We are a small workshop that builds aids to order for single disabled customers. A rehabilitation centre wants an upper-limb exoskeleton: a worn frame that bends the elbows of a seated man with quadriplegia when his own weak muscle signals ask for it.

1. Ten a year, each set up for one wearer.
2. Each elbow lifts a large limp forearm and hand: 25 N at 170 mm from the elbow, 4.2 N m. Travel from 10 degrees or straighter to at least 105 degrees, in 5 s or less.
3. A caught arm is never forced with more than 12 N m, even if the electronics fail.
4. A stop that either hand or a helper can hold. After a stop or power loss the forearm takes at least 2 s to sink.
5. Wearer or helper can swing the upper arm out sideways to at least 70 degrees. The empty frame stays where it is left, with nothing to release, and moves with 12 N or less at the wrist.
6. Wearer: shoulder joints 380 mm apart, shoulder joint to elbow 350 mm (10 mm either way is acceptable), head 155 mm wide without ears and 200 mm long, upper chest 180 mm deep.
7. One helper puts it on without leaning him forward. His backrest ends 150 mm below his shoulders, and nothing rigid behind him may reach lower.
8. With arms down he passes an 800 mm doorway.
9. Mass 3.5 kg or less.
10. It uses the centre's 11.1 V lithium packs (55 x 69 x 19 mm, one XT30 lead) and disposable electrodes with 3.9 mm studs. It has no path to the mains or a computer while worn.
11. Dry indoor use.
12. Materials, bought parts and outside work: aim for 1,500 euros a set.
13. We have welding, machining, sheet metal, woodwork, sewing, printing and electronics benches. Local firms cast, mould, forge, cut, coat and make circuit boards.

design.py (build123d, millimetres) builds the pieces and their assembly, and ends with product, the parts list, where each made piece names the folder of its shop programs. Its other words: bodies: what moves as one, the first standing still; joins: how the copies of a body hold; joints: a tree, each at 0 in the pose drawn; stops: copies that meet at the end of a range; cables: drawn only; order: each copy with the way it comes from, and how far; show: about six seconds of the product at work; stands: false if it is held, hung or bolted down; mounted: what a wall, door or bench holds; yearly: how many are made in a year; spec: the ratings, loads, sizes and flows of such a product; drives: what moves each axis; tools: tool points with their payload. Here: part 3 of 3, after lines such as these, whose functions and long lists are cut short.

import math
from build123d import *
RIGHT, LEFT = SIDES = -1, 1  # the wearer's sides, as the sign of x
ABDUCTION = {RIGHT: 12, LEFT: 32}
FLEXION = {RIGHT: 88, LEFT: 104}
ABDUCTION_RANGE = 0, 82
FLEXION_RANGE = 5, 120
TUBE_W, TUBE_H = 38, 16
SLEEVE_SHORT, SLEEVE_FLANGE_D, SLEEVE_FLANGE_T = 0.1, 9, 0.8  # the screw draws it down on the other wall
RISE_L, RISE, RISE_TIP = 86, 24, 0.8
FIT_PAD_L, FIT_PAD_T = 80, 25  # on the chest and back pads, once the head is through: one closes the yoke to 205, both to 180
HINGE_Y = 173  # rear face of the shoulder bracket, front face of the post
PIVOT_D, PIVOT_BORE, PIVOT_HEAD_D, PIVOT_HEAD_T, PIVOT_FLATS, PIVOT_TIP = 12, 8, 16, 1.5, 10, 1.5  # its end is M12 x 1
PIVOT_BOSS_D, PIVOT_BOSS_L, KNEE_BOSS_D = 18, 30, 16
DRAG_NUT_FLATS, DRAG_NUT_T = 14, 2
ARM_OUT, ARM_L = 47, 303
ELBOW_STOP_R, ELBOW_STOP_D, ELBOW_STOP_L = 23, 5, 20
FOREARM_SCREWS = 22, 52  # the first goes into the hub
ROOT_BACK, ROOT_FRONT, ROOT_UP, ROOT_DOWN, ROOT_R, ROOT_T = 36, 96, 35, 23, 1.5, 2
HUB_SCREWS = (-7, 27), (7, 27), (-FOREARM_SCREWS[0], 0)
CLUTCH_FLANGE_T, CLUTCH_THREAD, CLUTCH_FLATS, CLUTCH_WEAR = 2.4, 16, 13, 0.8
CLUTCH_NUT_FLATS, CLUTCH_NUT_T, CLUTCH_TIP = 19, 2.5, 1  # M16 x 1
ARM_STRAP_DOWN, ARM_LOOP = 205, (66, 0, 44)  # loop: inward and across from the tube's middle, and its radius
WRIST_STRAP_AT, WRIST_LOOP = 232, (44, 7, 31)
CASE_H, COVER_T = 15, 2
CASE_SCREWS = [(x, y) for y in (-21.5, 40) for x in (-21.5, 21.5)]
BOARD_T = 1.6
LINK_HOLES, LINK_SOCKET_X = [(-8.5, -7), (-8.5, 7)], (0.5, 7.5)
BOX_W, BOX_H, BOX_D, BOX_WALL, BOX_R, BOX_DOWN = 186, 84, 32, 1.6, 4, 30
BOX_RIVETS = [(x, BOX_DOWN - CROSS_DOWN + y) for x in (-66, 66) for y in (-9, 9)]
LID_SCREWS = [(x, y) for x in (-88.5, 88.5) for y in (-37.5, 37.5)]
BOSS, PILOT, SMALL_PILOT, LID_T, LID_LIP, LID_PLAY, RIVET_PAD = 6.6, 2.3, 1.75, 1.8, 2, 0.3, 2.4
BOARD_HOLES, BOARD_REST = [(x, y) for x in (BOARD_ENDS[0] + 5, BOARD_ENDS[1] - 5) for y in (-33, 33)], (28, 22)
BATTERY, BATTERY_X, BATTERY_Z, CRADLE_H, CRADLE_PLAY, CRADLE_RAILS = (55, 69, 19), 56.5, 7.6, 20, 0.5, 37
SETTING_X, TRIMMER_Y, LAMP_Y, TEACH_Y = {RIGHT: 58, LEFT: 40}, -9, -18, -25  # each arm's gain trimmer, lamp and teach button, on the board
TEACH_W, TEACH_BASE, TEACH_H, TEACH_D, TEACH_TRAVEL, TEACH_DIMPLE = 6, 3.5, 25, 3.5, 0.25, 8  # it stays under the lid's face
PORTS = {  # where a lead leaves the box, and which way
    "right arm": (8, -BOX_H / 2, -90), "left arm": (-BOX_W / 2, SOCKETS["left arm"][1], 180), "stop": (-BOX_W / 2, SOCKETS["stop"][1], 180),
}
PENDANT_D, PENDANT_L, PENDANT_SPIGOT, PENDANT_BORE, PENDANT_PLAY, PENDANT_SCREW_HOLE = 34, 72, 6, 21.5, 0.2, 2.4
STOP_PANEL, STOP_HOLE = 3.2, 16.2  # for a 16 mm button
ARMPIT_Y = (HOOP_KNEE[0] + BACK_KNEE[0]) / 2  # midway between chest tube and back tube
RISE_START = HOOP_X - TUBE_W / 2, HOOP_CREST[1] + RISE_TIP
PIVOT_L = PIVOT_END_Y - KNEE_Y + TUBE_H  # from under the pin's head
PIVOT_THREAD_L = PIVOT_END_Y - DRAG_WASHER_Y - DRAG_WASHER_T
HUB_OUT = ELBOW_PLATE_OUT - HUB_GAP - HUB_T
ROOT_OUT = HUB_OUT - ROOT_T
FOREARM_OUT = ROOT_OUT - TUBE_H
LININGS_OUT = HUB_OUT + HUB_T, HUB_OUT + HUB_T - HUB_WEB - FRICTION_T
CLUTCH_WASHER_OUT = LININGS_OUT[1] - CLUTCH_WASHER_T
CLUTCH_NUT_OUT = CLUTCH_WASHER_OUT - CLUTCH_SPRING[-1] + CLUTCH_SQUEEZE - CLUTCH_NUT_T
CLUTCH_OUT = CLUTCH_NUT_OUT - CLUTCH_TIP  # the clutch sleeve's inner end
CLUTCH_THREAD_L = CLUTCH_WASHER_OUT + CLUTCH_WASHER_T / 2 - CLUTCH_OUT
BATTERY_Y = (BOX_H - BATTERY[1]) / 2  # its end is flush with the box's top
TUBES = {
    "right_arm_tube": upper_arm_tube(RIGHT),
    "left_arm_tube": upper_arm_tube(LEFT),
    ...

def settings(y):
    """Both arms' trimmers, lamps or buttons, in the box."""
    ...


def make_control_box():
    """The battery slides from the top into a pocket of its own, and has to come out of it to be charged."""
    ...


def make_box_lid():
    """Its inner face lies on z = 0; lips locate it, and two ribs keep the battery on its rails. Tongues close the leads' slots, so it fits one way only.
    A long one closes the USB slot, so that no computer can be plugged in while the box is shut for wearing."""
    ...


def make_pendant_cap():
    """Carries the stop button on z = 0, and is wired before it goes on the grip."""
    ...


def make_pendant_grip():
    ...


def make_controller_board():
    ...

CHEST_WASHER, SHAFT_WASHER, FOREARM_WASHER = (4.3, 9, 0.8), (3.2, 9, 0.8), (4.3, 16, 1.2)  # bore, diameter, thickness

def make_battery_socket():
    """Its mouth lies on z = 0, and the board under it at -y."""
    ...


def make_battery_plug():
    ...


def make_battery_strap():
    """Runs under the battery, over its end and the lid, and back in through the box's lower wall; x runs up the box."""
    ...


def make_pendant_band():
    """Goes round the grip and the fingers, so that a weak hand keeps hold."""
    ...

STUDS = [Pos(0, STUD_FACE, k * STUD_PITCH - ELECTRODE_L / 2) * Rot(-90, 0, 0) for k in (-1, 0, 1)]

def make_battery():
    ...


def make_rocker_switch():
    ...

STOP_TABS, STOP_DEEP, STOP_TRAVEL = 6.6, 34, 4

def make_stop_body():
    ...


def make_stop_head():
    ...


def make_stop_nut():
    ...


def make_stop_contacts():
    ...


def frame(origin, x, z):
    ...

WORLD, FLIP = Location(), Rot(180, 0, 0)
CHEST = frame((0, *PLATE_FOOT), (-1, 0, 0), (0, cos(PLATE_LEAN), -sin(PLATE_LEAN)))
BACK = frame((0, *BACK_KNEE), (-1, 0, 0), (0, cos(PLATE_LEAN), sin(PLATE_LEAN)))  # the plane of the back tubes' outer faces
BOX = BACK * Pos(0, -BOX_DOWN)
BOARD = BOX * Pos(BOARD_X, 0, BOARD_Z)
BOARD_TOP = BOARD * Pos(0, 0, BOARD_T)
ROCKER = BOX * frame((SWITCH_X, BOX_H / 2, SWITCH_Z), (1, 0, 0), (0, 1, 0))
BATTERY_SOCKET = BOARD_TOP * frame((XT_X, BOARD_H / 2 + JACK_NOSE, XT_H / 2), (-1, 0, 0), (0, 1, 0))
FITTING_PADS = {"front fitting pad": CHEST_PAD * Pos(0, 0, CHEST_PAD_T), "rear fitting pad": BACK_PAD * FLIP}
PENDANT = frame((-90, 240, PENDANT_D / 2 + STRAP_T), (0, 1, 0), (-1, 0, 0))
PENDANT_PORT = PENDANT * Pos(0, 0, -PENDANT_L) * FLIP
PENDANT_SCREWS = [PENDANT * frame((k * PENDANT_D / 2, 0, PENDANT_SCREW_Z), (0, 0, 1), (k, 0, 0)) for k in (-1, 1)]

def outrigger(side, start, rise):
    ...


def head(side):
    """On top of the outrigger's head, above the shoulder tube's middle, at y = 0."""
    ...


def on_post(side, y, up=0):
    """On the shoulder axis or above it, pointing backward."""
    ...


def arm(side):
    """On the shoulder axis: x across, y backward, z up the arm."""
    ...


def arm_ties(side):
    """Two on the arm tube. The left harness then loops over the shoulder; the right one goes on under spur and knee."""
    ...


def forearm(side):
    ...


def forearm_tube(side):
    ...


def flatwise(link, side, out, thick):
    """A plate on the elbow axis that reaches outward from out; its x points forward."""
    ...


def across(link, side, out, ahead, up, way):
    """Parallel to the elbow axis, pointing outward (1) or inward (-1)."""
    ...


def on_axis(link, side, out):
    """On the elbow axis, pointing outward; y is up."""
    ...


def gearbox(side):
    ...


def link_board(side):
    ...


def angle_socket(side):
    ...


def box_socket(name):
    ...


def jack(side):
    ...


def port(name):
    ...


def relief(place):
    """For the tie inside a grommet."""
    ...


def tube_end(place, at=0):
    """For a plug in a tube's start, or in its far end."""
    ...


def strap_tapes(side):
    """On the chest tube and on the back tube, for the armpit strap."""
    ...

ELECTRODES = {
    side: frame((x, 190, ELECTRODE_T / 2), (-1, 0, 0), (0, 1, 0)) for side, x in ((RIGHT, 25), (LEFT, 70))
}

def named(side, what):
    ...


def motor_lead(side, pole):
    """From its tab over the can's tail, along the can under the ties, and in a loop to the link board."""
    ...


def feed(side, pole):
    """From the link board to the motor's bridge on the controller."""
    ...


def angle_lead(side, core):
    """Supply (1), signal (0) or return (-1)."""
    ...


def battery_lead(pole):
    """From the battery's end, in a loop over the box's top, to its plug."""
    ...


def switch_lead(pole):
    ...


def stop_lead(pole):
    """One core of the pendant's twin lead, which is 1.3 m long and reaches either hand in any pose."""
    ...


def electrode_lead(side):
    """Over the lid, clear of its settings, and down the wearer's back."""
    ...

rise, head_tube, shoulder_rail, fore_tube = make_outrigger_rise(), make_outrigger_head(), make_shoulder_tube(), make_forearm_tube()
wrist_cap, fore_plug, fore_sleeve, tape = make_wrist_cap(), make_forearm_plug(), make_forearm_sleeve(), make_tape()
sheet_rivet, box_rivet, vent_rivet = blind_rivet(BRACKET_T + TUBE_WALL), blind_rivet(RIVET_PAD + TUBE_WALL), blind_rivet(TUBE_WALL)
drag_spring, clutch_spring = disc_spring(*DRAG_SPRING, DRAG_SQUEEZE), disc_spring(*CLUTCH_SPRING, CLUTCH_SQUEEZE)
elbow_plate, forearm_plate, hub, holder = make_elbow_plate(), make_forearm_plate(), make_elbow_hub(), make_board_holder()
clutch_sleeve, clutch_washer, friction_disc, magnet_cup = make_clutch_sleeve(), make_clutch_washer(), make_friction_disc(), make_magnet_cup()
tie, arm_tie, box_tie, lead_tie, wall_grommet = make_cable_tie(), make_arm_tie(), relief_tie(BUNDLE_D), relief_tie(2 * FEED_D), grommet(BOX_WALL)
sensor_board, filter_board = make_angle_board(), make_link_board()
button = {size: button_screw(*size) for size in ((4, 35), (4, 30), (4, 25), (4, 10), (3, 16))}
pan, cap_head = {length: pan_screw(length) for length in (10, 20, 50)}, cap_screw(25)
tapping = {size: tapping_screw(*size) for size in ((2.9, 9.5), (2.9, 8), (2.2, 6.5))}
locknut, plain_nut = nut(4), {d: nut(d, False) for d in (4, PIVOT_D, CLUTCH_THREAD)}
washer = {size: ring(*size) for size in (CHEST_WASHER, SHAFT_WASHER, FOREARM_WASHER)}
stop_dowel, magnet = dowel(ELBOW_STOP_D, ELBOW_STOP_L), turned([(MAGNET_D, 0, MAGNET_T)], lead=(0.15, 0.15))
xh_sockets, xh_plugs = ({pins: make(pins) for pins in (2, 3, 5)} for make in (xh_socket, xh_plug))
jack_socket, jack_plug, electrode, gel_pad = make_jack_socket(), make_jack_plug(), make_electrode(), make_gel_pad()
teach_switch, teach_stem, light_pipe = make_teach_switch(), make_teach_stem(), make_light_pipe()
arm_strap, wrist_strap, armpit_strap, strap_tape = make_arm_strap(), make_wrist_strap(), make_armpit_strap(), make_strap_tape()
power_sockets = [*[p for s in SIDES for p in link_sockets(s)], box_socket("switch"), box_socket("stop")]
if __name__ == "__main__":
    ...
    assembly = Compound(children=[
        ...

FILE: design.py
        *[angle_socket(s) * xh_plugs[3] for s in SIDES],  # Angle plug
        *[link_board(s) * filter_board for s in SIDES],  # Link board
        *[link_board(s) * Pos(*spot, BOARD_T) * tapping[2.2, 6.5] for s in SIDES for spot in LINK_HOLES],  # Link screw
        *[on_axis(forearm, s, CLUTCH_OUT) * clutch_sleeve for s in SIDES],  # Clutch sleeve
        *[on_axis(forearm, s, out) * friction_disc for s in SIDES for out in LININGS_OUT],  # Friction disc
        *[on_axis(forearm, s, HUB_OUT) * hub for s in SIDES],  # Elbow hub
        *[on_axis(forearm, s, CLUTCH_WASHER_OUT) * clutch_washer for s in SIDES],  # Clutch washer
        *[on_axis(forearm, s, CLUTCH_WASHER_OUT) * FLIP * clutch_spring for s in SIDES],  # Disc spring
        *[on_axis(forearm, s, CLUTCH_NUT_OUT) * plain_nut[CLUTCH_THREAD] for s in SIDES],  # Clutch nut
        *[on_axis(forearm, s, ROOT_OUT) * FLIP * washer[SHAFT_WASHER] for s in SIDES],  # Shaft washer
        *[on_axis(forearm, s, ROOT_OUT - SHAFT_WASHER[2]) * FLIP * pan[50] for s in SIDES],  # Shaft screw
        *[across(forearm, s, HUB_OUT, 0, ELBOW_STOP_R, 1) * stop_dowel for s in SIDES],  # Elbow stop
        *[flatwise(forearm, s, ROOT_OUT, ROOT_T) * forearm_plate for s in SIDES],  # Forearm plate
        *[across(forearm, s, ROOT_OUT, *spot, -1) * button[4, 10] for s in SIDES for spot in HUB_SCREWS],  # Hub screw
        *[forearm_tube(s) * fore_tube for s in SIDES],  # Forearm tube
        *[tube_end(forearm_tube(s)) * fore_plug for s in SIDES],  # Forearm plug
        *[tube_end(forearm_tube(s), TUBES["forearm_tube"]["length"]) * wrist_cap for s in SIDES],  # Wrist cap
        *[across(forearm, s, FOREARM_OUT, x, 0, -1) * fore_sleeve for s in SIDES for x in FOREARM_SCREWS],  # Forearm sleeve
        *[across(forearm, s, FOREARM_OUT - SLEEVE_FLANGE_T, FOREARM_SCREWS[0], 0, -1) * washer[FOREARM_WASHER] for s in SIDES],  # Forearm washer
        *[across(forearm, s, FOREARM_OUT - SLEEVE_FLANGE_T - FOREARM_WASHER[2], FOREARM_SCREWS[0], 0, -1) * button[4, 30] for s in SIDES],  # Root screw
        *[across(forearm, s, FOREARM_OUT - SLEEVE_FLANGE_T, FOREARM_SCREWS[1], 0, -1) * button[4, 25] for s in SIDES],  # Forearm screw
        *[across(forearm, s, HUB_OUT, FOREARM_SCREWS[1], 0, 1) * locknut for s in SIDES],  # Forearm nut
        *[arm(s) * Pos(s * (ARM_OUT + TUBE_H / 2), TUBE_W / 2, -ARM_STRAP_DOWN) * Rot(0, 180 * (s == LEFT), 0) * arm_strap for s in SIDES],  # Arm strap
        *[forearm(s) * Pos(s * (FOREARM_OUT + TUBE_H / 2), -WRIST_STRAP_AT) * Rot(90, 0, 0) * Rot(0, 180 * (s == LEFT), 0) * wrist_strap for s in SIDES],  # Wrist strap
        *[p * strap_tape for s in SIDES for p in strap_tapes(s)],  # Strap tape
        *[Pos(0, ARMPIT_Y, 0) * Rot(0, 0, 180 * (s == RIGHT)) * armpit_strap for s in SIDES],  # Armpit strap
        BOX * make_control_box(),  # Control box-1
        *[BOX * Pos(*spot, RIVET_PAD) * box_rivet for spot in BOX_RIVETS],  # Box rivet
        *[port(name) * wall_grommet for name in PORTS],  # Box grommet
        *[relief(port(named(s, "arm"))) * box_tie for s in SIDES],  # Box tie
        BOARD * make_controller_board(),  # Controller board-1
        *[BOARD_TOP * Pos(*spot) * tapping[2.9, 8] for spot in BOARD_HOLES],  # Board screw
        *[p * xh_sockets[2] for p in power_sockets],  # Power socket
        *[p * xh_plugs[2] for p in power_sockets],  # Power plug
        *[box_socket(named(s, "arm")) * xh_sockets[5] for s in SIDES],  # Arm socket
        *[box_socket(named(s, "arm")) * xh_plugs[5] for s in SIDES],  # Arm plug
        BATTERY_SOCKET * make_battery_socket(),  # Battery socket-1
        BATTERY_SOCKET * make_battery_plug(),  # Battery plug-1
        *[BOARD_TOP * Pos(x, TEACH_Y) * teach_switch for x in SETTING_X.values()],  # Teach switch
        *[BOARD_TOP * Pos(x, TEACH_Y) * teach_stem for x in SETTING_X.values()],  # Teach stem
        *[jack(s) * jack_socket for s in SIDES],  # Electrode socket
        *[jack(s) * jack_plug for s in SIDES],  # Electrode plug
        *[ELECTRODES[s] * electrode for s in SIDES],  # Electrode
        *[ELECTRODES[s] * p * gel_pad for s in SIDES for p in STUDS],  # Gel pad
        BOX * Pos(BATTERY_X, BATTERY_Y, BATTERY_Z) * make_battery(),  # Battery-1
        BOX * frame((BATTERY_X, 0, BATTERY_Z), (0, 1, 0), (1, 0, 0)) * make_battery_strap(),  # Battery strap-1
        ROCKER * make_rocker_switch(),  # Power switch-1
        BOX * Pos(0, 0, BOX_D) * make_box_lid(),  # Box lid-1
        *[BOX * Pos(*spot, BOX_D + LID_T) * light_pipe for spot in settings(LAMP_Y)],  # Light pipe
        *[BOX * Pos(*spot, BOX_D + LID_T) * tapping[2.9, 9.5] for spot in LID_SCREWS],  # Lid screw
        PENDANT * make_pendant_cap(),  # Pendant cap-1
        PENDANT * make_pendant_grip(),  # Pendant grip-1
        *[p * tapping[2.2, 6.5] for p in PENDANT_SCREWS],  # Pendant screw
        PENDANT * Pos(0, 0, -PENDANT_L / 2) * make_pendant_band(),  # Pendant band-1
        PENDANT_PORT * wall_grommet,  # Pendant grommet-1
        *[relief(p) * lead_tie for p in (PENDANT_PORT, port("stop"))],  # Lead tie
        PENDANT * make_stop_body(),  # Stop body-1
        PENDANT * make_stop_head(),  # Stop head-1
        PENDANT * make_stop_nut(),  # Stop nut-1
        PENDANT * make_stop_contacts(),  # Stop contacts-1
    ])


# ================================================================ the product

TUBE_ALLOY, HARD_ALLOY = "aluminium 6061-T6", "aluminium 7075-T6"  # the tube is cold-drawn, for its thin wall
DARK, SMOKE = "#4a4b47 anodised", "#76776f anodised"
MADE = {  # name: material, finish, and the folder if it is shared
    **dict.fromkeys(("Right chest tube", "Left chest tube", "Slope tube", "Crest tube", "Back tube", "Cross tube", "Outrigger rise", "Outrigger head",
        "Shoulder tube", "Right shoulder post", "Left shoulder post", "Arm spur", "Arm knee", "Right arm tube", "Left arm tube", "Forearm tube",
        "Post web", "Knee web", "Pivot boss", "Knee boss", "Shoulder stop", "Stop sector", "Nut plate", "Backing bar", "Forearm sleeve", "Magnet cup"),
        (TUBE_ALLOY, "aluminium")),
    **dict.fromkeys(("Outrigger web", "Crest web"), (TUBE_ALLOY, "aluminium", "tube_web")),
    **dict.fromkeys(("Chest sleeve", "Bracket sleeve", "Arm sleeve"), (TUBE_ALLOY, "aluminium", "crush_sleeve")),
    **dict.fromkeys(("Shoulder bracket", "Arm bracket"), ("aluminium 5052-H32", DARK)),
    **dict.fromkeys(("Elbow plate", "Forearm plate", "Elbow hub", "Pivot pin", "Drag washer"), (HARD_ALLOY, SMOKE)),
    **dict.fromkeys(("Clutch sleeve", "Clutch washer"), (HARD_ALLOY, "aluminium")),
    **dict.fromkeys(("Shoulder pad", "Back pad", "Chest pad", "Front fitting pad", "Rear fitting pad"), ("foam", "black foam")),
    **dict.fromkeys(("Arm strap", "Wrist strap", "Armpit strap"), ("fabric", "white fabric")),
    **dict.fromkeys(("Control box", "Box lid", "Board holder"), ("ABS", "black plastic")),
    **dict.fromkeys(("Pendant cap", "Pendant grip"), ("ABS", "yellow plastic")),
    "Chest plate": ("ABS", "#ff7a22 plastic"),
    **dict.fromkeys(("End cap", "Wrist cap"), ("ABS", "#10e060 plastic")),
    **dict.fromkeys(("Tube plug", "Head plug", "Forearm plug"), ("ABS", "#a9abb0 plastic")),
    **dict.fromkeys(("Friction disc", "Drag lining"), ("phenolic laminate", "brown plastic")),
    "Controller board": ("FR4", "green plastic"),
    "Link board": ("FR4", "#14341f plastic"),
    "Angle board": ("FR4", "#2668b0 plastic"),
}
# Screws in tapped metal, the magnet cups and all plain nuts go on with medium threadlocker.
# The chest nuts and the upper cover screws clamp ABS, and take a cyanoacrylate grade that is safe on plastics.
STANDARD = {
    "Chest screw": "ISO7380 M4x35", "Chest washer": "ISO7089 M4", "Chest nut": "ISO4032 M4",
    "Bracket screw": "ISO7380 M4x25", "Bracket nut": "ISO10511 M4", "Arm screw": "ISO7380 M4x30", "Arm nut": "ISO10511 M4",
    "Root screw": "ISO7380 M4x30", "Forearm screw": "ISO7380 M4x25", "Forearm nut": "ISO10511 M4", "Hub screw": "ISO7380 M4x10",
    "Case screw": "ISO7380 M3x16", "Upper cover screw": "ISO7045 M3x10", "Lower cover screw": "ISO7045 M3x20",
    "Link screw": "TAPPING 2.2x6.5", "Pendant screw": "TAPPING 2.2x6.5", "Board screw": "TAPPING 2.9x8", "Lid screw": "TAPPING 2.9x9.5",
    "Power switch": "SWITCH rocker",
}
GEARMOTOR = "flat gear motor, 555 can, 12 V 0.9 A, 256:1, 5 N m at 8 rpm, 12 N m momentary, 8 mm double-D through shaft, bored 3.2"
STOP_NAME = "LA16 emergency stop switch, latching mushroom head, 1 NC, 5 A"


def unit(name, material, finish, grams, **more):
    return {"bought": name, "material": material, "finish": finish, "grams": grams, **more}


def thread(male, d, pitch, start, end):
    return {"male": male, "d": d, "pitch": pitch, "from": start, "to": end}


THREADED = {
    "Pivot pin": {"threads": [thread(True, PIVOT_D, 1, [0, 0, PIVOT_L - PIVOT_THREAD_L], [0, 0, PIVOT_L])]},
    "Clutch sleeve": {"threads": [thread(True, CLUTCH_THREAD, 1, [0, 0, 0], [0, 0, CLUTCH_THREAD_L - 1.5])]},
}
UNITS = {
    "Motor": unit(GEARMOTOR, "steel", "zinc steel", 200),
    "Gear case": unit(GEARMOTOR, "aluminium", "#8d909b anodised", 140, threads=[thread(False, 3, 0.5, [*p, 0], [*p, CASE_H]) for p in CASE_SCREWS]),  # with its gears
    "Gear cover": unit(GEARMOTOR, "aluminium", "#26272b anodised", 28),
    "Output shaft": unit(GEARMOTOR, "steel", "steel", 13),

    "Head screw": unit("socket cap screw DIN 912 M3 x 25, 8.8", "steel", "zinc steel", 1.6, threads=[thread(True, 3, 0.5, [0, 0, -7], [0, 0, -25])]),
    "Shaft screw": unit(  # stainless, so that it draws no flux from the magnet
        "pan head screw DIN 7985 M3 x 50, A2, threaded to the head", "stainless steel 304", "steel", 2.6, threads=[thread(True, 3, 0.5, [0, 0, 0], [0, 0, -50])],
    ),
    "Pivot bush": unit("flanged plastic plain bearing 12 x 14 x 9, flange 20 x 1, ISO 3547", "pa66", "dark grey plastic", 0.77),
    "Drag spring": unit("disc spring 25 x 12.2 x 0.7, series C, 1.6 high when free, 560 N as fitted", "spring steel", "blackened steel", 2),
    "Drag nut": unit("panel nut M12 x 1, 14 across flats", "brass", "nickel", 1.1, threads=[thread(False, PIVOT_D, 1, [0, 0, 0], [0, 0, DRAG_NUT_T])]),
    **dict.fromkeys(("Arm rivet", "Flange rivet"), unit("blind rivet 4 x 6, dome, aluminium, grip 1 to 3", "aluminium", "black paint", 0.58, set=True)),
    "Vent rivet": unit("blind rivet 4 x 6, dome, aluminium, grip 1 to 3", "aluminium", "aluminium", 0.55, set=True),
    "Box rivet": unit("blind rivet 4 x 8, dome, aluminium, grip 3 to 5", "aluminium", "aluminium", 0.7, set=True),
    "Elbow stop": unit("hardened dowel pin 5 m6 x 20, steel, ISO 8734", "steel", "steel", 3.05),
    "Magnet": unit("encoder magnet 6 x 2.5, N35, magnetised across its diameter", "steel", "zinc steel", 0.53),
    "Case spacer": unit("aluminium round spacer M3 x 6, plain, outside 6", "aluminium", "aluminium", 0.33),
    "Board spacer": unit("aluminium round spacer M3 x 10, plain, outside 6", "aluminium", "aluminium", 0.55),
    "Forearm washer": unit("large or penny washer M4, 16 x 1.2", "steel", "blackened steel", 1.76),
    "Shaft washer": unit("large or penny washer ISO7093 M3, 9 x 0.8", "steel", "zinc steel", 0.35),
    "Disc spring": unit("disc spring 31.5 x 16.3 x 1.25, series B, 2.15 high when free, 1330 N as fitted", "spring steel", "blackened steel", 5.6),
    "Clutch nut": unit("panel nut M16 x 1, 19 across flats", "brass", "nickel", 2.62, threads=[thread(False, CLUTCH_THREAD, 1, [0, 0, 0], [0, 0, CLUTCH_NUT_T])]),
    **dict.fromkeys(("Box grommet", "Pendant grommet"), unit("rubber grommet for an 8 mm hole, 8 x 5, 1.5 mm panel", "rubber", "black rubber", 0.5, flexible=True)),
    "Pendant band": unit("hook-and-loop strap 25 x 250", "fabric", "black fabric", 2.5, flexible=True),
    "Hook tape": unit("self-adhesive hook tape 25 x 60", "pa66", "black fabric", 0.5),
    "Loop tape": unit("self-adhesive loop tape 25 x 60", "pa66", "black fabric", 0.5),
    "Strap tape": unit("self-adhesive hook tape 16 x 40", "pa66", "black fabric", 0.2),
    "Battery strap": unit("hook-and-loop battery strap 20 x 250", "fabric", "black fabric", 2.2, flexible=True),
    "Cable tie": unit("cable tie 2.5 x 160, nylon, 80 N", "pa66", "black plastic", 0.45, flexible=True),
    **dict.fromkeys(("Box tie", "Lead tie"), unit("cable tie 2.5 x 100, nylon, 80 N", "pa66", "black plastic", 0.12, flexible=True)),
    "Arm tie": unit("push-mount cable tie 2.5 x 100 for a 4.8 mm hole, nylon, 80 N", "pa66", "black plastic", 0.3, flexible=True),
    **dict.fromkeys(("Power socket", "Power plug"), unit("JST XH connector, 2 poles, 3 A", "pa66", "white plastic", 0.25)),
    **dict.fromkeys(("Arm socket", "Arm plug"), unit("JST XH connector, 5 poles, 3 A", "pa66", "white plastic", 0.55)),
    **dict.fromkeys(("Battery socket", "Battery plug"), unit("Amass XT30 connector, right-angle board socket and cable plug, 15 A", "pa66", "yellow plastic", 1)),
    **dict.fromkeys(("Teach switch", "Teach stem"), unit("tactile switch 6 x 6 x 25, 1.6 N, 50 mA", "pa66", "black plastic", 0.25)),
    "Light pipe": unit("panel light pipe 3 x 23", "pc", "clear", 0.2),
    **dict.fromkeys(("Angle socket", "Angle plug"), unit("JST XH connector, 3 poles, side entry, 3 A", "pa66", "white plastic", 0.35)),
    "Electrode socket": unit("SJ1-3523N right-angle stereo jack, 3.5 mm", "pa66", "black plastic", 1),
    "Electrode plug": unit("jack plug 3.5 mm, stereo, moulded on a shielded lead", "pvc", "black plastic", 3),
    "Electrode": unit("EMG electrode holder, three snap sockets at 25 mm", "abs", "light grey plastic", 7),
    "Gel pad": unit("disposable EMG electrode, 24 mm, Ag/AgCl, pre-gelled and self-adhesive, with a snap stud", "foam", "white plastic", 0.5, flexible=True),
    "Battery": unit("lithium-ion pack 3S 18650, 11.1 V 2 Ah, with protection board and thermistor, and one lead for use and charging", "pvc", "#2a5db0 plastic", 135),
    "Stop body": unit(STOP_NAME, "pa6", "yellow plastic", 5, threads=[thread(True, 16, 1, [0, 0, -9.5], [0, 0, -0.5])]),
    "Stop head": unit(STOP_NAME, "pa6", "red plastic", 6),
    "Stop nut": unit(STOP_NAME, "pa6", "grey plastic", 1.5, threads=[thread(False, 16, 1, [0, 0, -STOP_PANEL - 3.9], [0, 0, -STOP_PANEL])]),
    "Stop contacts": unit(STOP_NAME, "pa6", "grey plastic", 5),
}


def of(side, name, count=1):
    """That side's copies of a piece; the right side's come first."""
    return [f"{name}-{k + 1 + count * (side == LEFT)}" for k in range(count)]


def one(side, name):
    return of(side, name)[0]


def handed(side, name):
    return f"{named(side, name).capitalize()}-1"


def every(name, count):
    return [f"{name}-{k + 1}" for k in range(count)]


def way(place, *direction):
    return [round(v, 5) for v in (place * Pos(*direction)).position - place.position]


def put(copies, place, direction, travel):
    return {"put": [copies] if isinstance(copies, str) else copies, "from": way(place, *direction), "travel": travel}


def plugged(socket):
    return [socket, socket.replace("socket", "plug")]


def group(name, first, *steps):
    return {"group": name, "steps": [{"put": [first] if isinstance(first, str) else first}, *steps]}


X, Y, Z, NX, NY, NZ = (1, 0, 0), (0, 1, 0), (0, 0, 1), (-1, 0, 0), (0, -1, 0), (0, 0, -1)
GEARMOTOR_PARTS = "Gear case", "Gear cover", "Motor", "Output shaft"
UPPER_ARM = {  # copies on each side
    "Arm spur": 1, "Knee web": 1, "Arm knee": 1, "Knee boss": 1, "Stop sector": 1, "Pivot pin": 1, "Drag washer": 1, "Drag spring": 1, "Drag nut": 1,
    "Arm bracket": 1, "Arm rivet": 3, "Elbow plate": 1, "Arm sleeve": 2, "Arm screw": 2, "Arm nut": 2, "Case spacer": 4, "Case screw": 4, "Gear case": 1,
    "Gear cover": 1, "Motor": 1, "Cable tie": 2, "Board holder": 1, "Upper cover screw": 2, "Board spacer": 2, "Lower cover screw": 2, "Angle board": 1,
    "Angle socket": 1, "Angle plug": 1, "Link board": 1, "Link screw": 2, "Power socket": 2, "Power plug": 2, "Arm strap": 1,
}
FOREARM = {
    "Output shaft": 1, "Magnet": 1, "Clutch sleeve": 1, "Friction disc": 2, "Clutch washer": 1, "Disc spring": 1, "Clutch nut": 1, "Shaft washer": 1,
    "Shaft screw": 1, "Elbow hub": 1, "Elbow stop": 1, "Forearm plate": 1, "Hub screw": 3, "Forearm tube": 1, "Forearm sleeve": 2, "Forearm washer": 1,
    "Root screw": 1, "Forearm screw": 1, "Forearm nut": 1, "Magnet cup": 1, "Forearm plug": 1, "Wrist cap": 1, "Wrist strap": 1,
}
PRESSED = [  # piece, copies on each side, and what it is pressed into
    ("Pivot bush", 2, "Pivot boss"), ("Pivot pin", 1, "Knee boss"), ("Elbow stop", 1, "Elbow hub"),
    ("Electrode plug", 1, "Electrode socket"),  # only plugged in, and held by the socket's springs
]
ARM_TIES = {RIGHT: every("Arm tie", 4), LEFT: every("Arm tie", 6)[4:]}
bodies, joins, joints, stops, drives, tools = {"frame": []}, [], [], [], [], []

for s in SIDES:
    plugs, slopes, sockets = of(s, "Tube plug", 6), of(s, "Slope tube", 2), of(s, "Power socket", 2)
    upper, fore, teach = named(s, "upper arm"), named(s, "forearm"), named(s, "teach button")
    bodies[upper] = [handed(s, "arm tube"), *plugs[3:], *ARM_TIES[s], *[copy for name, count in UPPER_ARM.items() for copy in of(s, name, count)]]
    bodies[fore] = [copy for name, count in FOREARM.items() for copy in of(s, name, count)]
    bodies[teach] = [one(s, "Teach stem")]

    chain = [handed(s, "chest tube"), slopes[0], one(s, "Crest tube"), one(s, "Crest web"), slopes[1], one(s, "Back tube"), "Cross tube-1"]
    branch = [chain[2], one(s, "Outrigger rise"), one(s, "Outrigger web"), one(s, "Outrigger head")]
    hanger = [one(s, "Shoulder tube"), one(s, "Post web"), handed(s, "shoulder post")]
    crank = [handed(s, "arm tube"), one(s, "Arm spur"), one(s, "Knee web"), one(s, "Arm knee")]
    joins += [[a, b, "weld"] for run in (chain, branch, hanger, crank) for a, b in zip(run, run[1:])]  # TIG; dressed flush where a piece lies on the seam
    joins += [[one(s, name), hanger[-1], "weld"] for name in ("Pivot boss", "Shoulder stop")]
    joins += [[one(s, name), crank[-1], "weld"] for name in ("Knee boss", "Stop sector")]
    fore_rail = one(s, "Forearm tube")
    closed = chain[0], chain[-2], hanger[-1], crank[0], crank[0], crank[-1], hanger[0], fore_rail, fore_rail
    joins += [[a, b, "glue"] for a, b in zip(plugs + [one(s, name) for name in ("End cap", "Forearm plug", "Wrist cap")], closed)]
    joins += [
        [one(s, "Head plug"), branch[-1], "glue"],  # epoxy
        [one(s, "Nut plate"), branch[-1], "glue"],  # epoxy, which only keeps these two in place while their screws are out
        [one(s, "Backing bar"), hanger[0], "glue"],
        [one(s, "Shoulder pad"), chain[2], "glue"],
        [one(s, "Drag lining"), one(s, "Pivot boss"), "glue"],
        [one(s, "Magnet"), one(s, "Magnet cup"), "glue"],
        [one(s, "Light pipe"), "Box lid-1", "glue"],
        [one(s, "Clutch sleeve"), one(s, "Output shaft"), "glue"],  # retaining compound takes up the flats' play
        [of(s, "Strap tape", 2)[0], chain[0], "glue"],
        [of(s, "Strap tape", 2)[1], chain[-2], "glue"],
        [one(s, "Armpit strap"), of(s, "Strap tape", 2)[1], "glue"],  # its front end holds by hook and loop alone, and is open while the yoke goes on
    ]
    joins += [[copy, one(s, mate), "press"] for name, count, mate in PRESSED for copy in of(s, name, count)]
    joins += [[copy, mate, "snap"] for copy, mate in zip(ARM_TIES[s], (crank[0], crank[0], crank[1], crank[3]))]
    joins += [[copy, one(s, "Electrode"), "snap"] for copy in of(s, "Gel pad", len(STUDS))]
    joins += [[copy, one(s, "Motor"), "tie"] for copy in of(s, "Cable tie", 2)]
    joins += [[copy, one(s, "Link board"), "solder"] for copy in sockets] + [[one(s, "Angle socket"), one(s, "Angle board"), "solder"]]
    joins += [[one(s, name), "Controller board-1", "solder"] for name in ("Arm socket", "Electrode socket", "Teach switch")]

    joints.append({
        "name": teach, "type": "slide", "on": "frame", "moves": teach,
        "at": list((BOARD_TOP * Pos(SETTING_X[s], TEACH_Y)).position), "axis": way(BOX, *NZ), "range": [0, TEACH_TRAVEL],
    })
    # Nothing locks the shoulder: the brake holds the frame's own arm at any angle, and its drag is 5 N at the straight arm's wrist
    joints.append({
        "name": named(s, "shoulder"), "type": "hinge", "on": "frame", "moves": upper,
        "at": list(on_post(s, HINGE_Y + PIVOT_BOSS_L / 2).position), "axis": [0, -s, 0], "range": [end - ABDUCTION[s] for end in ABDUCTION_RANGE],
        "holds_by": [one(s, "Drag lining"), one(s, "Drag washer")],
    })
    joints.append({
        "name": named(s, "elbow"), "type": "hinge", "on": upper, "moves": fore,
        "at": list(gearbox(s).position), "axis": way(arm(s), *NX), "range": [end - FLEXION[s] for end in FLEXION_RANGE],
    })
    for end in ABDUCTION_RANGE:
        stops.append({"joint": named(s, "shoulder"), "at": end - ABDUCTION[s], "between": [one(s, "Stop sector"), one(s, "Shoulder stop")]})
    for end in FLEXION_RANGE:
        stops.append({"joint": named(s, "elbow"), "at": end - FLEXION[s], "between": [one(s, "Elbow stop"), one(s, "Elbow plate")]})

    # The bridge's 1.4 A limit sets the peak. Above 10 N m the clutch slips; the sensor reads the forearm itself, so angle and limits stay true
    drives.append({"joint": named(s, "elbow"), "by": [one(s, "Gear case"), one(s, "Output shaft")], "rated": 5, "peak": 8, "speed": 48, "brake": False})
    # a limp forearm and hand, 2.3 kg at 170 mm, weigh this much at the wrist strap
    wrist = forearm(s) * Pos(s * (FOREARM_OUT + TUBE_H / 2), -WRIST_STRAP_AT)
    tools.append({"on": fore_rail, "at": list(wrist.position), "payload_kg": 1.7})

bodies["stop button"] = ["Stop head-1"]
joints.append({
    "name": "stop button", "type": "slide", "on": "frame", "moves": "stop button",
    "at": list(PENDANT.position), "axis": way(PENDANT, *NZ), "range": [0, STOP_TRAVEL],
})
for k, (name, place), seat in zip((1, 2), FITTING_PADS.items(), ("Chest pad-1", "Back pad-1")):
    bodies[name] = [f"{name.capitalize()}-1", f"Loop tape-{k}"]
    joins += [[f"Hook tape-{k}", seat, "glue"], [*bodies[name], "glue"]]
    joints.append({
        "name": name, "type": "slide", "on": "frame", "moves": name, "at": list(place.position), "axis": way(place, *Z), "range": [0, FIT_PAD_T],
        "loose": True, "holds_by": [f"Hook tape-{k}", f"Loop tape-{k}"],
    })
joins += [
    ["Back pad-1", "Cross tube-1", "glue"],
    *[[one(s, "Arm strap"), handed(s, "arm tube"), "glue"] for s in SIDES],  # a strap's inner end is stuck on; its outer end holds by hook and loop alone
    *[[one(s, "Wrist strap"), one(s, "Forearm tube"), "glue"] for s in SIDES],
    ["Chest pad-1", "Chest plate-1", "glue"],
    ["Pendant band-1", "Pendant grip-1", "tie"],
    ["Battery strap-1", "Box lid-1", "tie"],
    ["Pendant grommet-1", "Pendant grip-1", "snap"],
    *[[copy, "Control box-1", "snap"] for copy in ("Power switch-1", *every("Box grommet", len(PORTS)))],
]
BOX_SOCKETS = every("Power socket", 6)[4:]
joins += [[copy, "Controller board-1", "solder"] for copy in (*BOX_SOCKETS, "Battery socket-1")]


def rail_steps(s):
    """The shoulder tube with its post and bracket, and then all of it under the outrigger."""
    plugs, bushes, top = of(s, "Tube plug", 6), of(s, "Pivot bush", 2), head(s)
    return [
        put(plugs[0], CHEST, NY, 15),
        put(plugs[1], BACK, NY, 15),
        group(
            named(s, "shoulder rail"), one(s, "Shoulder tube"),
            put(one(s, "Post web"), WORLD, Y, 25),
            put(handed(s, "shoulder post"), WORLD, Y, 30),
            *[put(one(s, name), WORLD, Y, 35) for name in ("Pivot boss", "Shoulder stop")],
            put(bushes[0], WORLD, NY, 15),
            put(bushes[1], WORLD, Y, 15),
            put(one(s, "Drag lining"), WORLD, Y, 10),
            put(plugs[2], WORLD, NZ, 15),
            put(one(s, "Shoulder bracket"), top, (0, -1, -1), 20),
            put(of(s, "Bracket sleeve", 2), top, Z, 20),
            put(of(s, "Flange rivet", 2), WORLD, NY, 12),
            put(of(s, "Bracket screw", 2), top, NZ, 30),
            put(of(s, "Bracket nut", 2), top, Z, 12),
            put(one(s, "Backing bar"), WORLD, NY, 30),
        ),
        put(one(s, "Nut plate"), top, (s, 0, 0), 40),
        put("@" + named(s, "shoulder rail"), top, NZ, 30),
        put(of(s, "Head screw", 2), top, NZ, 55),
        put(one(s, "Head plug"), top, (s, 0, 0), 15),
        put(one(s, "End cap"), WORLD, NY, 15),
        put(one(s, "Shoulder pad"), WORLD, NZ, 15),
    ]


def yoke_steps():
    steps = [{"put": ["Cross tube-1"]}]
    for s in SIDES:
        front, rear = of(s, "Slope tube", 2)
        steps += [put(copy, WORLD, (s, 0, 0), 50) for copy in (one(s, "Back tube"), rear, one(s, "Crest web"), one(s, "Crest tube"), front, handed(s, "chest tube"))]
        steps += [put(one(s, "Outrigger rise"), WORLD, Z, 30), *[put(one(s, name), head(s), (s, 0, 0), 30) for name in ("Outrigger web", "Outrigger head")]]
        steps += [put(of(s, "Vent rivet", 2), outrigger(s, RISE_START, RISE), Y, 12)]
    return [
        *steps,
        put(every("Chest sleeve", 6), CHEST, Z, 20),
        put(every("Chest screw", 6), CHEST, Z, 40),
        put("Chest plate-1", CHEST, NZ, 30),
        *[put(every(name, 6), CHEST, NZ, 15) for name in ("Chest washer", "Chest nut")],
        put("Chest pad-1", CHEST, Z, 25),
        *rail_steps(RIGHT),
        *rail_steps(LEFT),
    ]


def gearbox_steps(s):
    box, link, (front, rear) = gearbox(s), link_board(s), of(s, "Power socket", 2)
    return [
        group(
            named(s, "link set"), one(s, "Link board"),
            put(plugged(front), link, Z, 12),
            put(plugged(rear), link, NZ, 12),
            put(one(s, "Board holder"), link, NZ, 30),
            put(of(s, "Link screw", 2), link, Z, 12),
        ),
        {"put": ["@" + named(s, "link set")], "path": [way(box, 0, -3, 0), way(box, 0, 0, 80)]},
        put(of(s, "Upper cover screw", 2), box, Z, 15),
        {"put": of(s, "Cable tie", 2), "in_place": "tied"},
    ]


def sensor_steps(s):
    """The screw passes through the hollow shaft and centres the forearm plate on the hub. It is tightened, and then the hub's four screws;
    the cup is then run on to a feeler's thickness from the shaft."""
    box = gearbox(s)
    return [
        put(one(s, "Shaft washer"), box, NZ, 20),
        put(one(s, "Shaft screw"), box, NZ, 70),
        *[put(one(s, name), box, Z, 10) for name in ("Magnet cup", "Magnet")],
        put(of(s, "Board spacer", 2), box, Z, 12),
        group(named(s, "angle set"), one(s, "Angle board"), put(plugged(one(s, "Angle socket")), box, NZ, 10)),
        put("@" + named(s, "angle set"), box, Z, 20),
        put(of(s, "Lower cover screw", 2), box, Z, 25),
    ]


def clutch_steps(s):
    """Its nut is set against a torque wrench before the clutch goes on the forearm."""
    (outer, inner), box = of(s, "Friction disc", 2), gearbox(s)
    stack = outer, one(s, "Elbow hub"), inner, one(s, "Clutch washer"), one(s, "Disc spring"), one(s, "Clutch nut")
    return [*[put(copy, box, NZ, 20) for copy in stack], put(one(s, "Elbow stop"), box, Z, 20)]


def arm_steps(s):
    plugs, link, fore, outward, inward = of(s, "Tube plug", 6), arm(s), forearm(s), (s, 0, 0), (-s, 0, 0)
    return [
        group(named(s, "gearbox"), [one(s, name) for name in GEARMOTOR_PARTS], *gearbox_steps(s)),
        group(named(s, "clutch"), one(s, "Clutch sleeve"), *clutch_steps(s)),
        group(
            named(s, "forearm link"), one(s, "Forearm tube"),
            put(one(s, "Forearm plug"), fore, Y, 12),
            put(one(s, "Wrist cap"), fore, NY, 15),
            put(of(s, "Forearm sleeve", 2), link, inward, 20),
            put(one(s, "Forearm plate"), link, outward, 15),
            put(one(s, "Forearm screw"), link, inward, 30),
            put(one(s, "Forearm nut"), link, outward, 15),
            put("@" + named(s, "clutch"), link, outward, 20),
            # Hub screws and root screw stay a turn loose until the shaft screw is in
            put(of(s, "Hub screw", 3), link, inward, 25),
            put(one(s, "Forearm washer"), link, inward, 10),
            put(one(s, "Root screw"), link, inward, 35),
        ),
        group(
            named(s, "arm"), handed(s, "arm tube"),
            *[put(one(s, name), link, Y, 30) for name in ("Arm spur", "Knee web", "Arm knee", "Knee boss", "Stop sector")],
            put(one(s, "Pivot pin"), link, NY, 60),
            put(one(s, "Arm bracket"), link, inward, 20),
            put(of(s, "Arm rivet", 3), link, inward, 15),
            put(of(s, "Arm sleeve", 2), link, inward, 20),
            put(one(s, "Elbow plate"), link, outward, 15),
            put(of(s, "Arm screw", 2), link, inward, 35),
            put(of(s, "Arm nut", 2), link, outward, 15),
            put(plugs[3], link, Z, 15),
            put(plugs[4], link, NZ, 15),
            put(plugs[5], link, inward, 15),
            put(of(s, "Case spacer", 4), link, outward, 15),
            put("@" + named(s, "gearbox"), link, outward, 40),
            put(of(s, "Case screw", 4), link, inward, 20),
            put("@" + named(s, "forearm link"), link, inward, 40),
            *sensor_steps(s),
        ),
        {"put": ["@" + named(s, "arm")], "path": [[0, -45, 0], [s * 200, 0, 0]]},
        # The nut is turned until the straight arm just stays out at the top of its travel
        *[put(one(s, name), WORLD, Y, 15) for name in ("Drag washer", "Drag spring", "Drag nut")],
        # The harness is made on the bench with its plugs, ties and grommet, and is laid on from outside
        *[put(copy, place, Z, 10) for copy, place in zip(ARM_TIES[s], arm_ties(s))],
        put(one(s, "Box grommet"), port(named(s, "arm")), Z, 10),
        {"put": [one(s, "Box tie")], "in_place": "tied"},
    ]


def box_steps():
    return [
        put("Control box-1", BOX, Z, 20),
        put(every("Box rivet", 4), BOX, Z, 45),
        put("Back pad-1", BOX, NZ, 15),
        group(
            "controller", "Controller board-1",
            *[put(plugged(copy), BOX, Z, 20) for copy in BOX_SOCKETS + every("Arm socket", 2)],
            put(["Battery socket-1", *every("Electrode socket", 2)], BOX, Z, 12),
            *[put([one(s, "Teach switch"), one(s, "Teach stem")], BOX, Z, 12) for s in SIDES],
        ),
        put("@controller", BOX, Z, 40),
        put(every("Board screw", 4), BOX, Z, 35),
        put("Power switch-1", BOX, Y, 25),
    ]


def pendant_steps():
    return [
        group(
            "pendant", "Pendant cap-1",
            put(["Stop body-1", "Stop head-1"], PENDANT, Z, 20),
            put("Stop nut-1", PENDANT, NZ, 15),
            put("Stop contacts-1", PENDANT, NZ, 10),
            put("Pendant grip-1", PENDANT, NZ, 40),
            put("Pendant grommet-1", PENDANT, NZ, 10),
            *[put(copy, place, Z, 10) for copy, place in zip(every("Pendant screw", 2), PENDANT_SCREWS)],
            {"put": ["Pendant band-1"], "in_place": "wound"},
        ),
        put("@pendant", WORLD, Y, 60),
        put("Box grommet-3", port("stop"), Z, 10),
        {"put": every("Lead tie", 2), "in_place": "tied"},
    ]


def fitting_steps(k, name, place):
    return [put(f"Hook tape-{k}", place, Z, 10), group(name, f"{name.capitalize()}-1", put(f"Loop tape-{k}", place, NZ, 10)), put("@" + name, place, Z, 15)]


def closing_steps():
    return [
        group("lid", "Box lid-1", put(every("Light pipe", 2), BOX, Z, 30)),
        put("@lid", BOX, Z, 30),
        put(every("Lid screw", 4), BOX, Z, 15),
        put("Battery-1", BOX, Y, 75),
        {"put": ["Battery strap-1"], "in_place": "threaded"},
        put(["Battery plug-1", *every("Electrode plug", 2)], BOX, Y, 25),
        *[group(named(s, "electrode"), one(s, "Electrode"), put(of(s, "Gel pad", len(STUDS)), ELECTRODES[s], Y, 10)) for s in SIDES],
        *[put("@" + named(s, "electrode"), WORLD, Z, 40) for s in SIDES],
        *[step for k, pad_place in enumerate(FITTING_PADS.items(), 1) for step in fitting_steps(k, *pad_place)],
        *[put(of(s, "Strap tape", 2), WORLD, (s, 0, 0), 10) for s in SIDES],
        {"put": [copy for name in ("Arm strap", "Wrist strap", "Armpit strap") for copy in every(name, 2)], "in_place": "wound"},
    ]


product = {
    "name": "Upper-limb exoskeleton",
    "yearly": 10,
    "pieces": {
        **{name: {"folder": (*folder, name.lower().replace(" ", "_"))[0], "material": material, "finish": finish} | THREADED.get(name, {})
            for name, (material, finish, *folder) in MADE.items()},
        **{name: {"bought": size} | ({"finish": "zinc steel"} if size.startswith("ISO7380") else {}) for name, size in STANDARD.items()},
        **UNITS,
    },
    "bodies": bodies, "joins": joins, "joints": joints, "stops": stops, "drives": drives, "tools": tools,
    # Rails: the pack gives 11.1 V at 2.9 A peak, through its XT30 plug, a 3 A fuse and the power switch.
    #   The box has no inlet for a charger. The pack's only lead goes to the box or to a 12.6 V 1 A charger, so the mains never reach the electrodes.
    #   Motor rail, 10.7 V 2.8 A: through the pendant's closed stop contact and a diode to two DRV8870 bridges, each limited to 1.4 A.
    #     A broken lead stops it too. A 15 V suppressor takes what the motors give back when they lower an arm.
    #   Brake relay, 12 V 12 mA, fed ahead of that diode: with the stop pressed or the supply off it drops and puts each motor
    #     on 33 ohms in place of its bridge. A limp forearm then sinks in about 3 s, and 3 N m moves the elbow at 30 degrees a second.
    #   Logic rail, 5 V 0.1 A, from a 78M05: the Arduino Nano, the muscle amplifiers and the angle sensors.
    # Each motor: bridge, relay, the arm's five-pole plug, a red and black AWG 22 pair, link board, its own two leads. Its current goes to A6 or A7.
    # Each angle sensor (MT6701): three wires from the same plug, to the Nano's A2 (right) or A3 (left).
    # Each electrode: gel pads, shielded lead, 3.5 mm socket, AD623 and band-pass stage, to A0 (right) or A1 (left); its trimmer sets a gain of 240 to 2600.
    #   If it lifts or is unplugged, the AD623 goes to its rail, which silences the channel and shows at A4 or A5. D2 watches the stop button.
    # Each teach button, on D3 or D4, stores that arm's zero, its two limits and the muscle's threshold; its lamp, on D7 or D8, shows the muscle's signal.
    "cables": [
        *[motor_lead(s, pole) for s in SIDES for pole in (1, -1)],
        *[feed(s, pole) for s in SIDES for pole in (1, -1)],
        *[angle_lead(s, core) for s in SIDES for core in (1, 0, -1)],
        *[electrode_lead(s) for s in SIDES],
        *[lead(pole) for lead in (battery_lead, switch_lead, stop_lead) for pole in (1, -1)],
    ],
    "order": [*yoke_steps(), *box_steps(), *arm_steps(RIGHT), *arm_steps(LEFT), *pendant_steps(), *closing_steps()],
    "show": [
        {"move": {"right elbow": -60, "left elbow": -65}, "seconds": 1.4},
        {"move": {"right elbow": 28, "right shoulder": 30, "left shoulder": -20}, "seconds": 1.9},
        {"move": {"left elbow": 12, "right elbow": -45, "left shoulder": 30}, "seconds": 1.7},
        {"move": {"right elbow": 0, "left elbow": 0, "right shoulder": 0, "left shoulder": 0}, "seconds": 1},
    ],
    "stands": False,
    "mounted": ["Shoulder pad-1", "Shoulder pad-2", "Back pad-1"],  # nothing fixes these pads: they only rest on the wearer
    "spec": {
        "grams": 2900,
        "volts": 11.1,
        "loads": [  # a large forearm and hand, 2.5 kg at 170 mm from the elbow; both arms are alike
            {"on": "Forearm tube-1", "newtons": 25, "way": list(NZ), "at": list((forearm(RIGHT) * Pos(-FOREARM_OUT, -170)).position)},
            {"joint": "right elbow", "newton_metres": 4.2},
        ],
    },
}
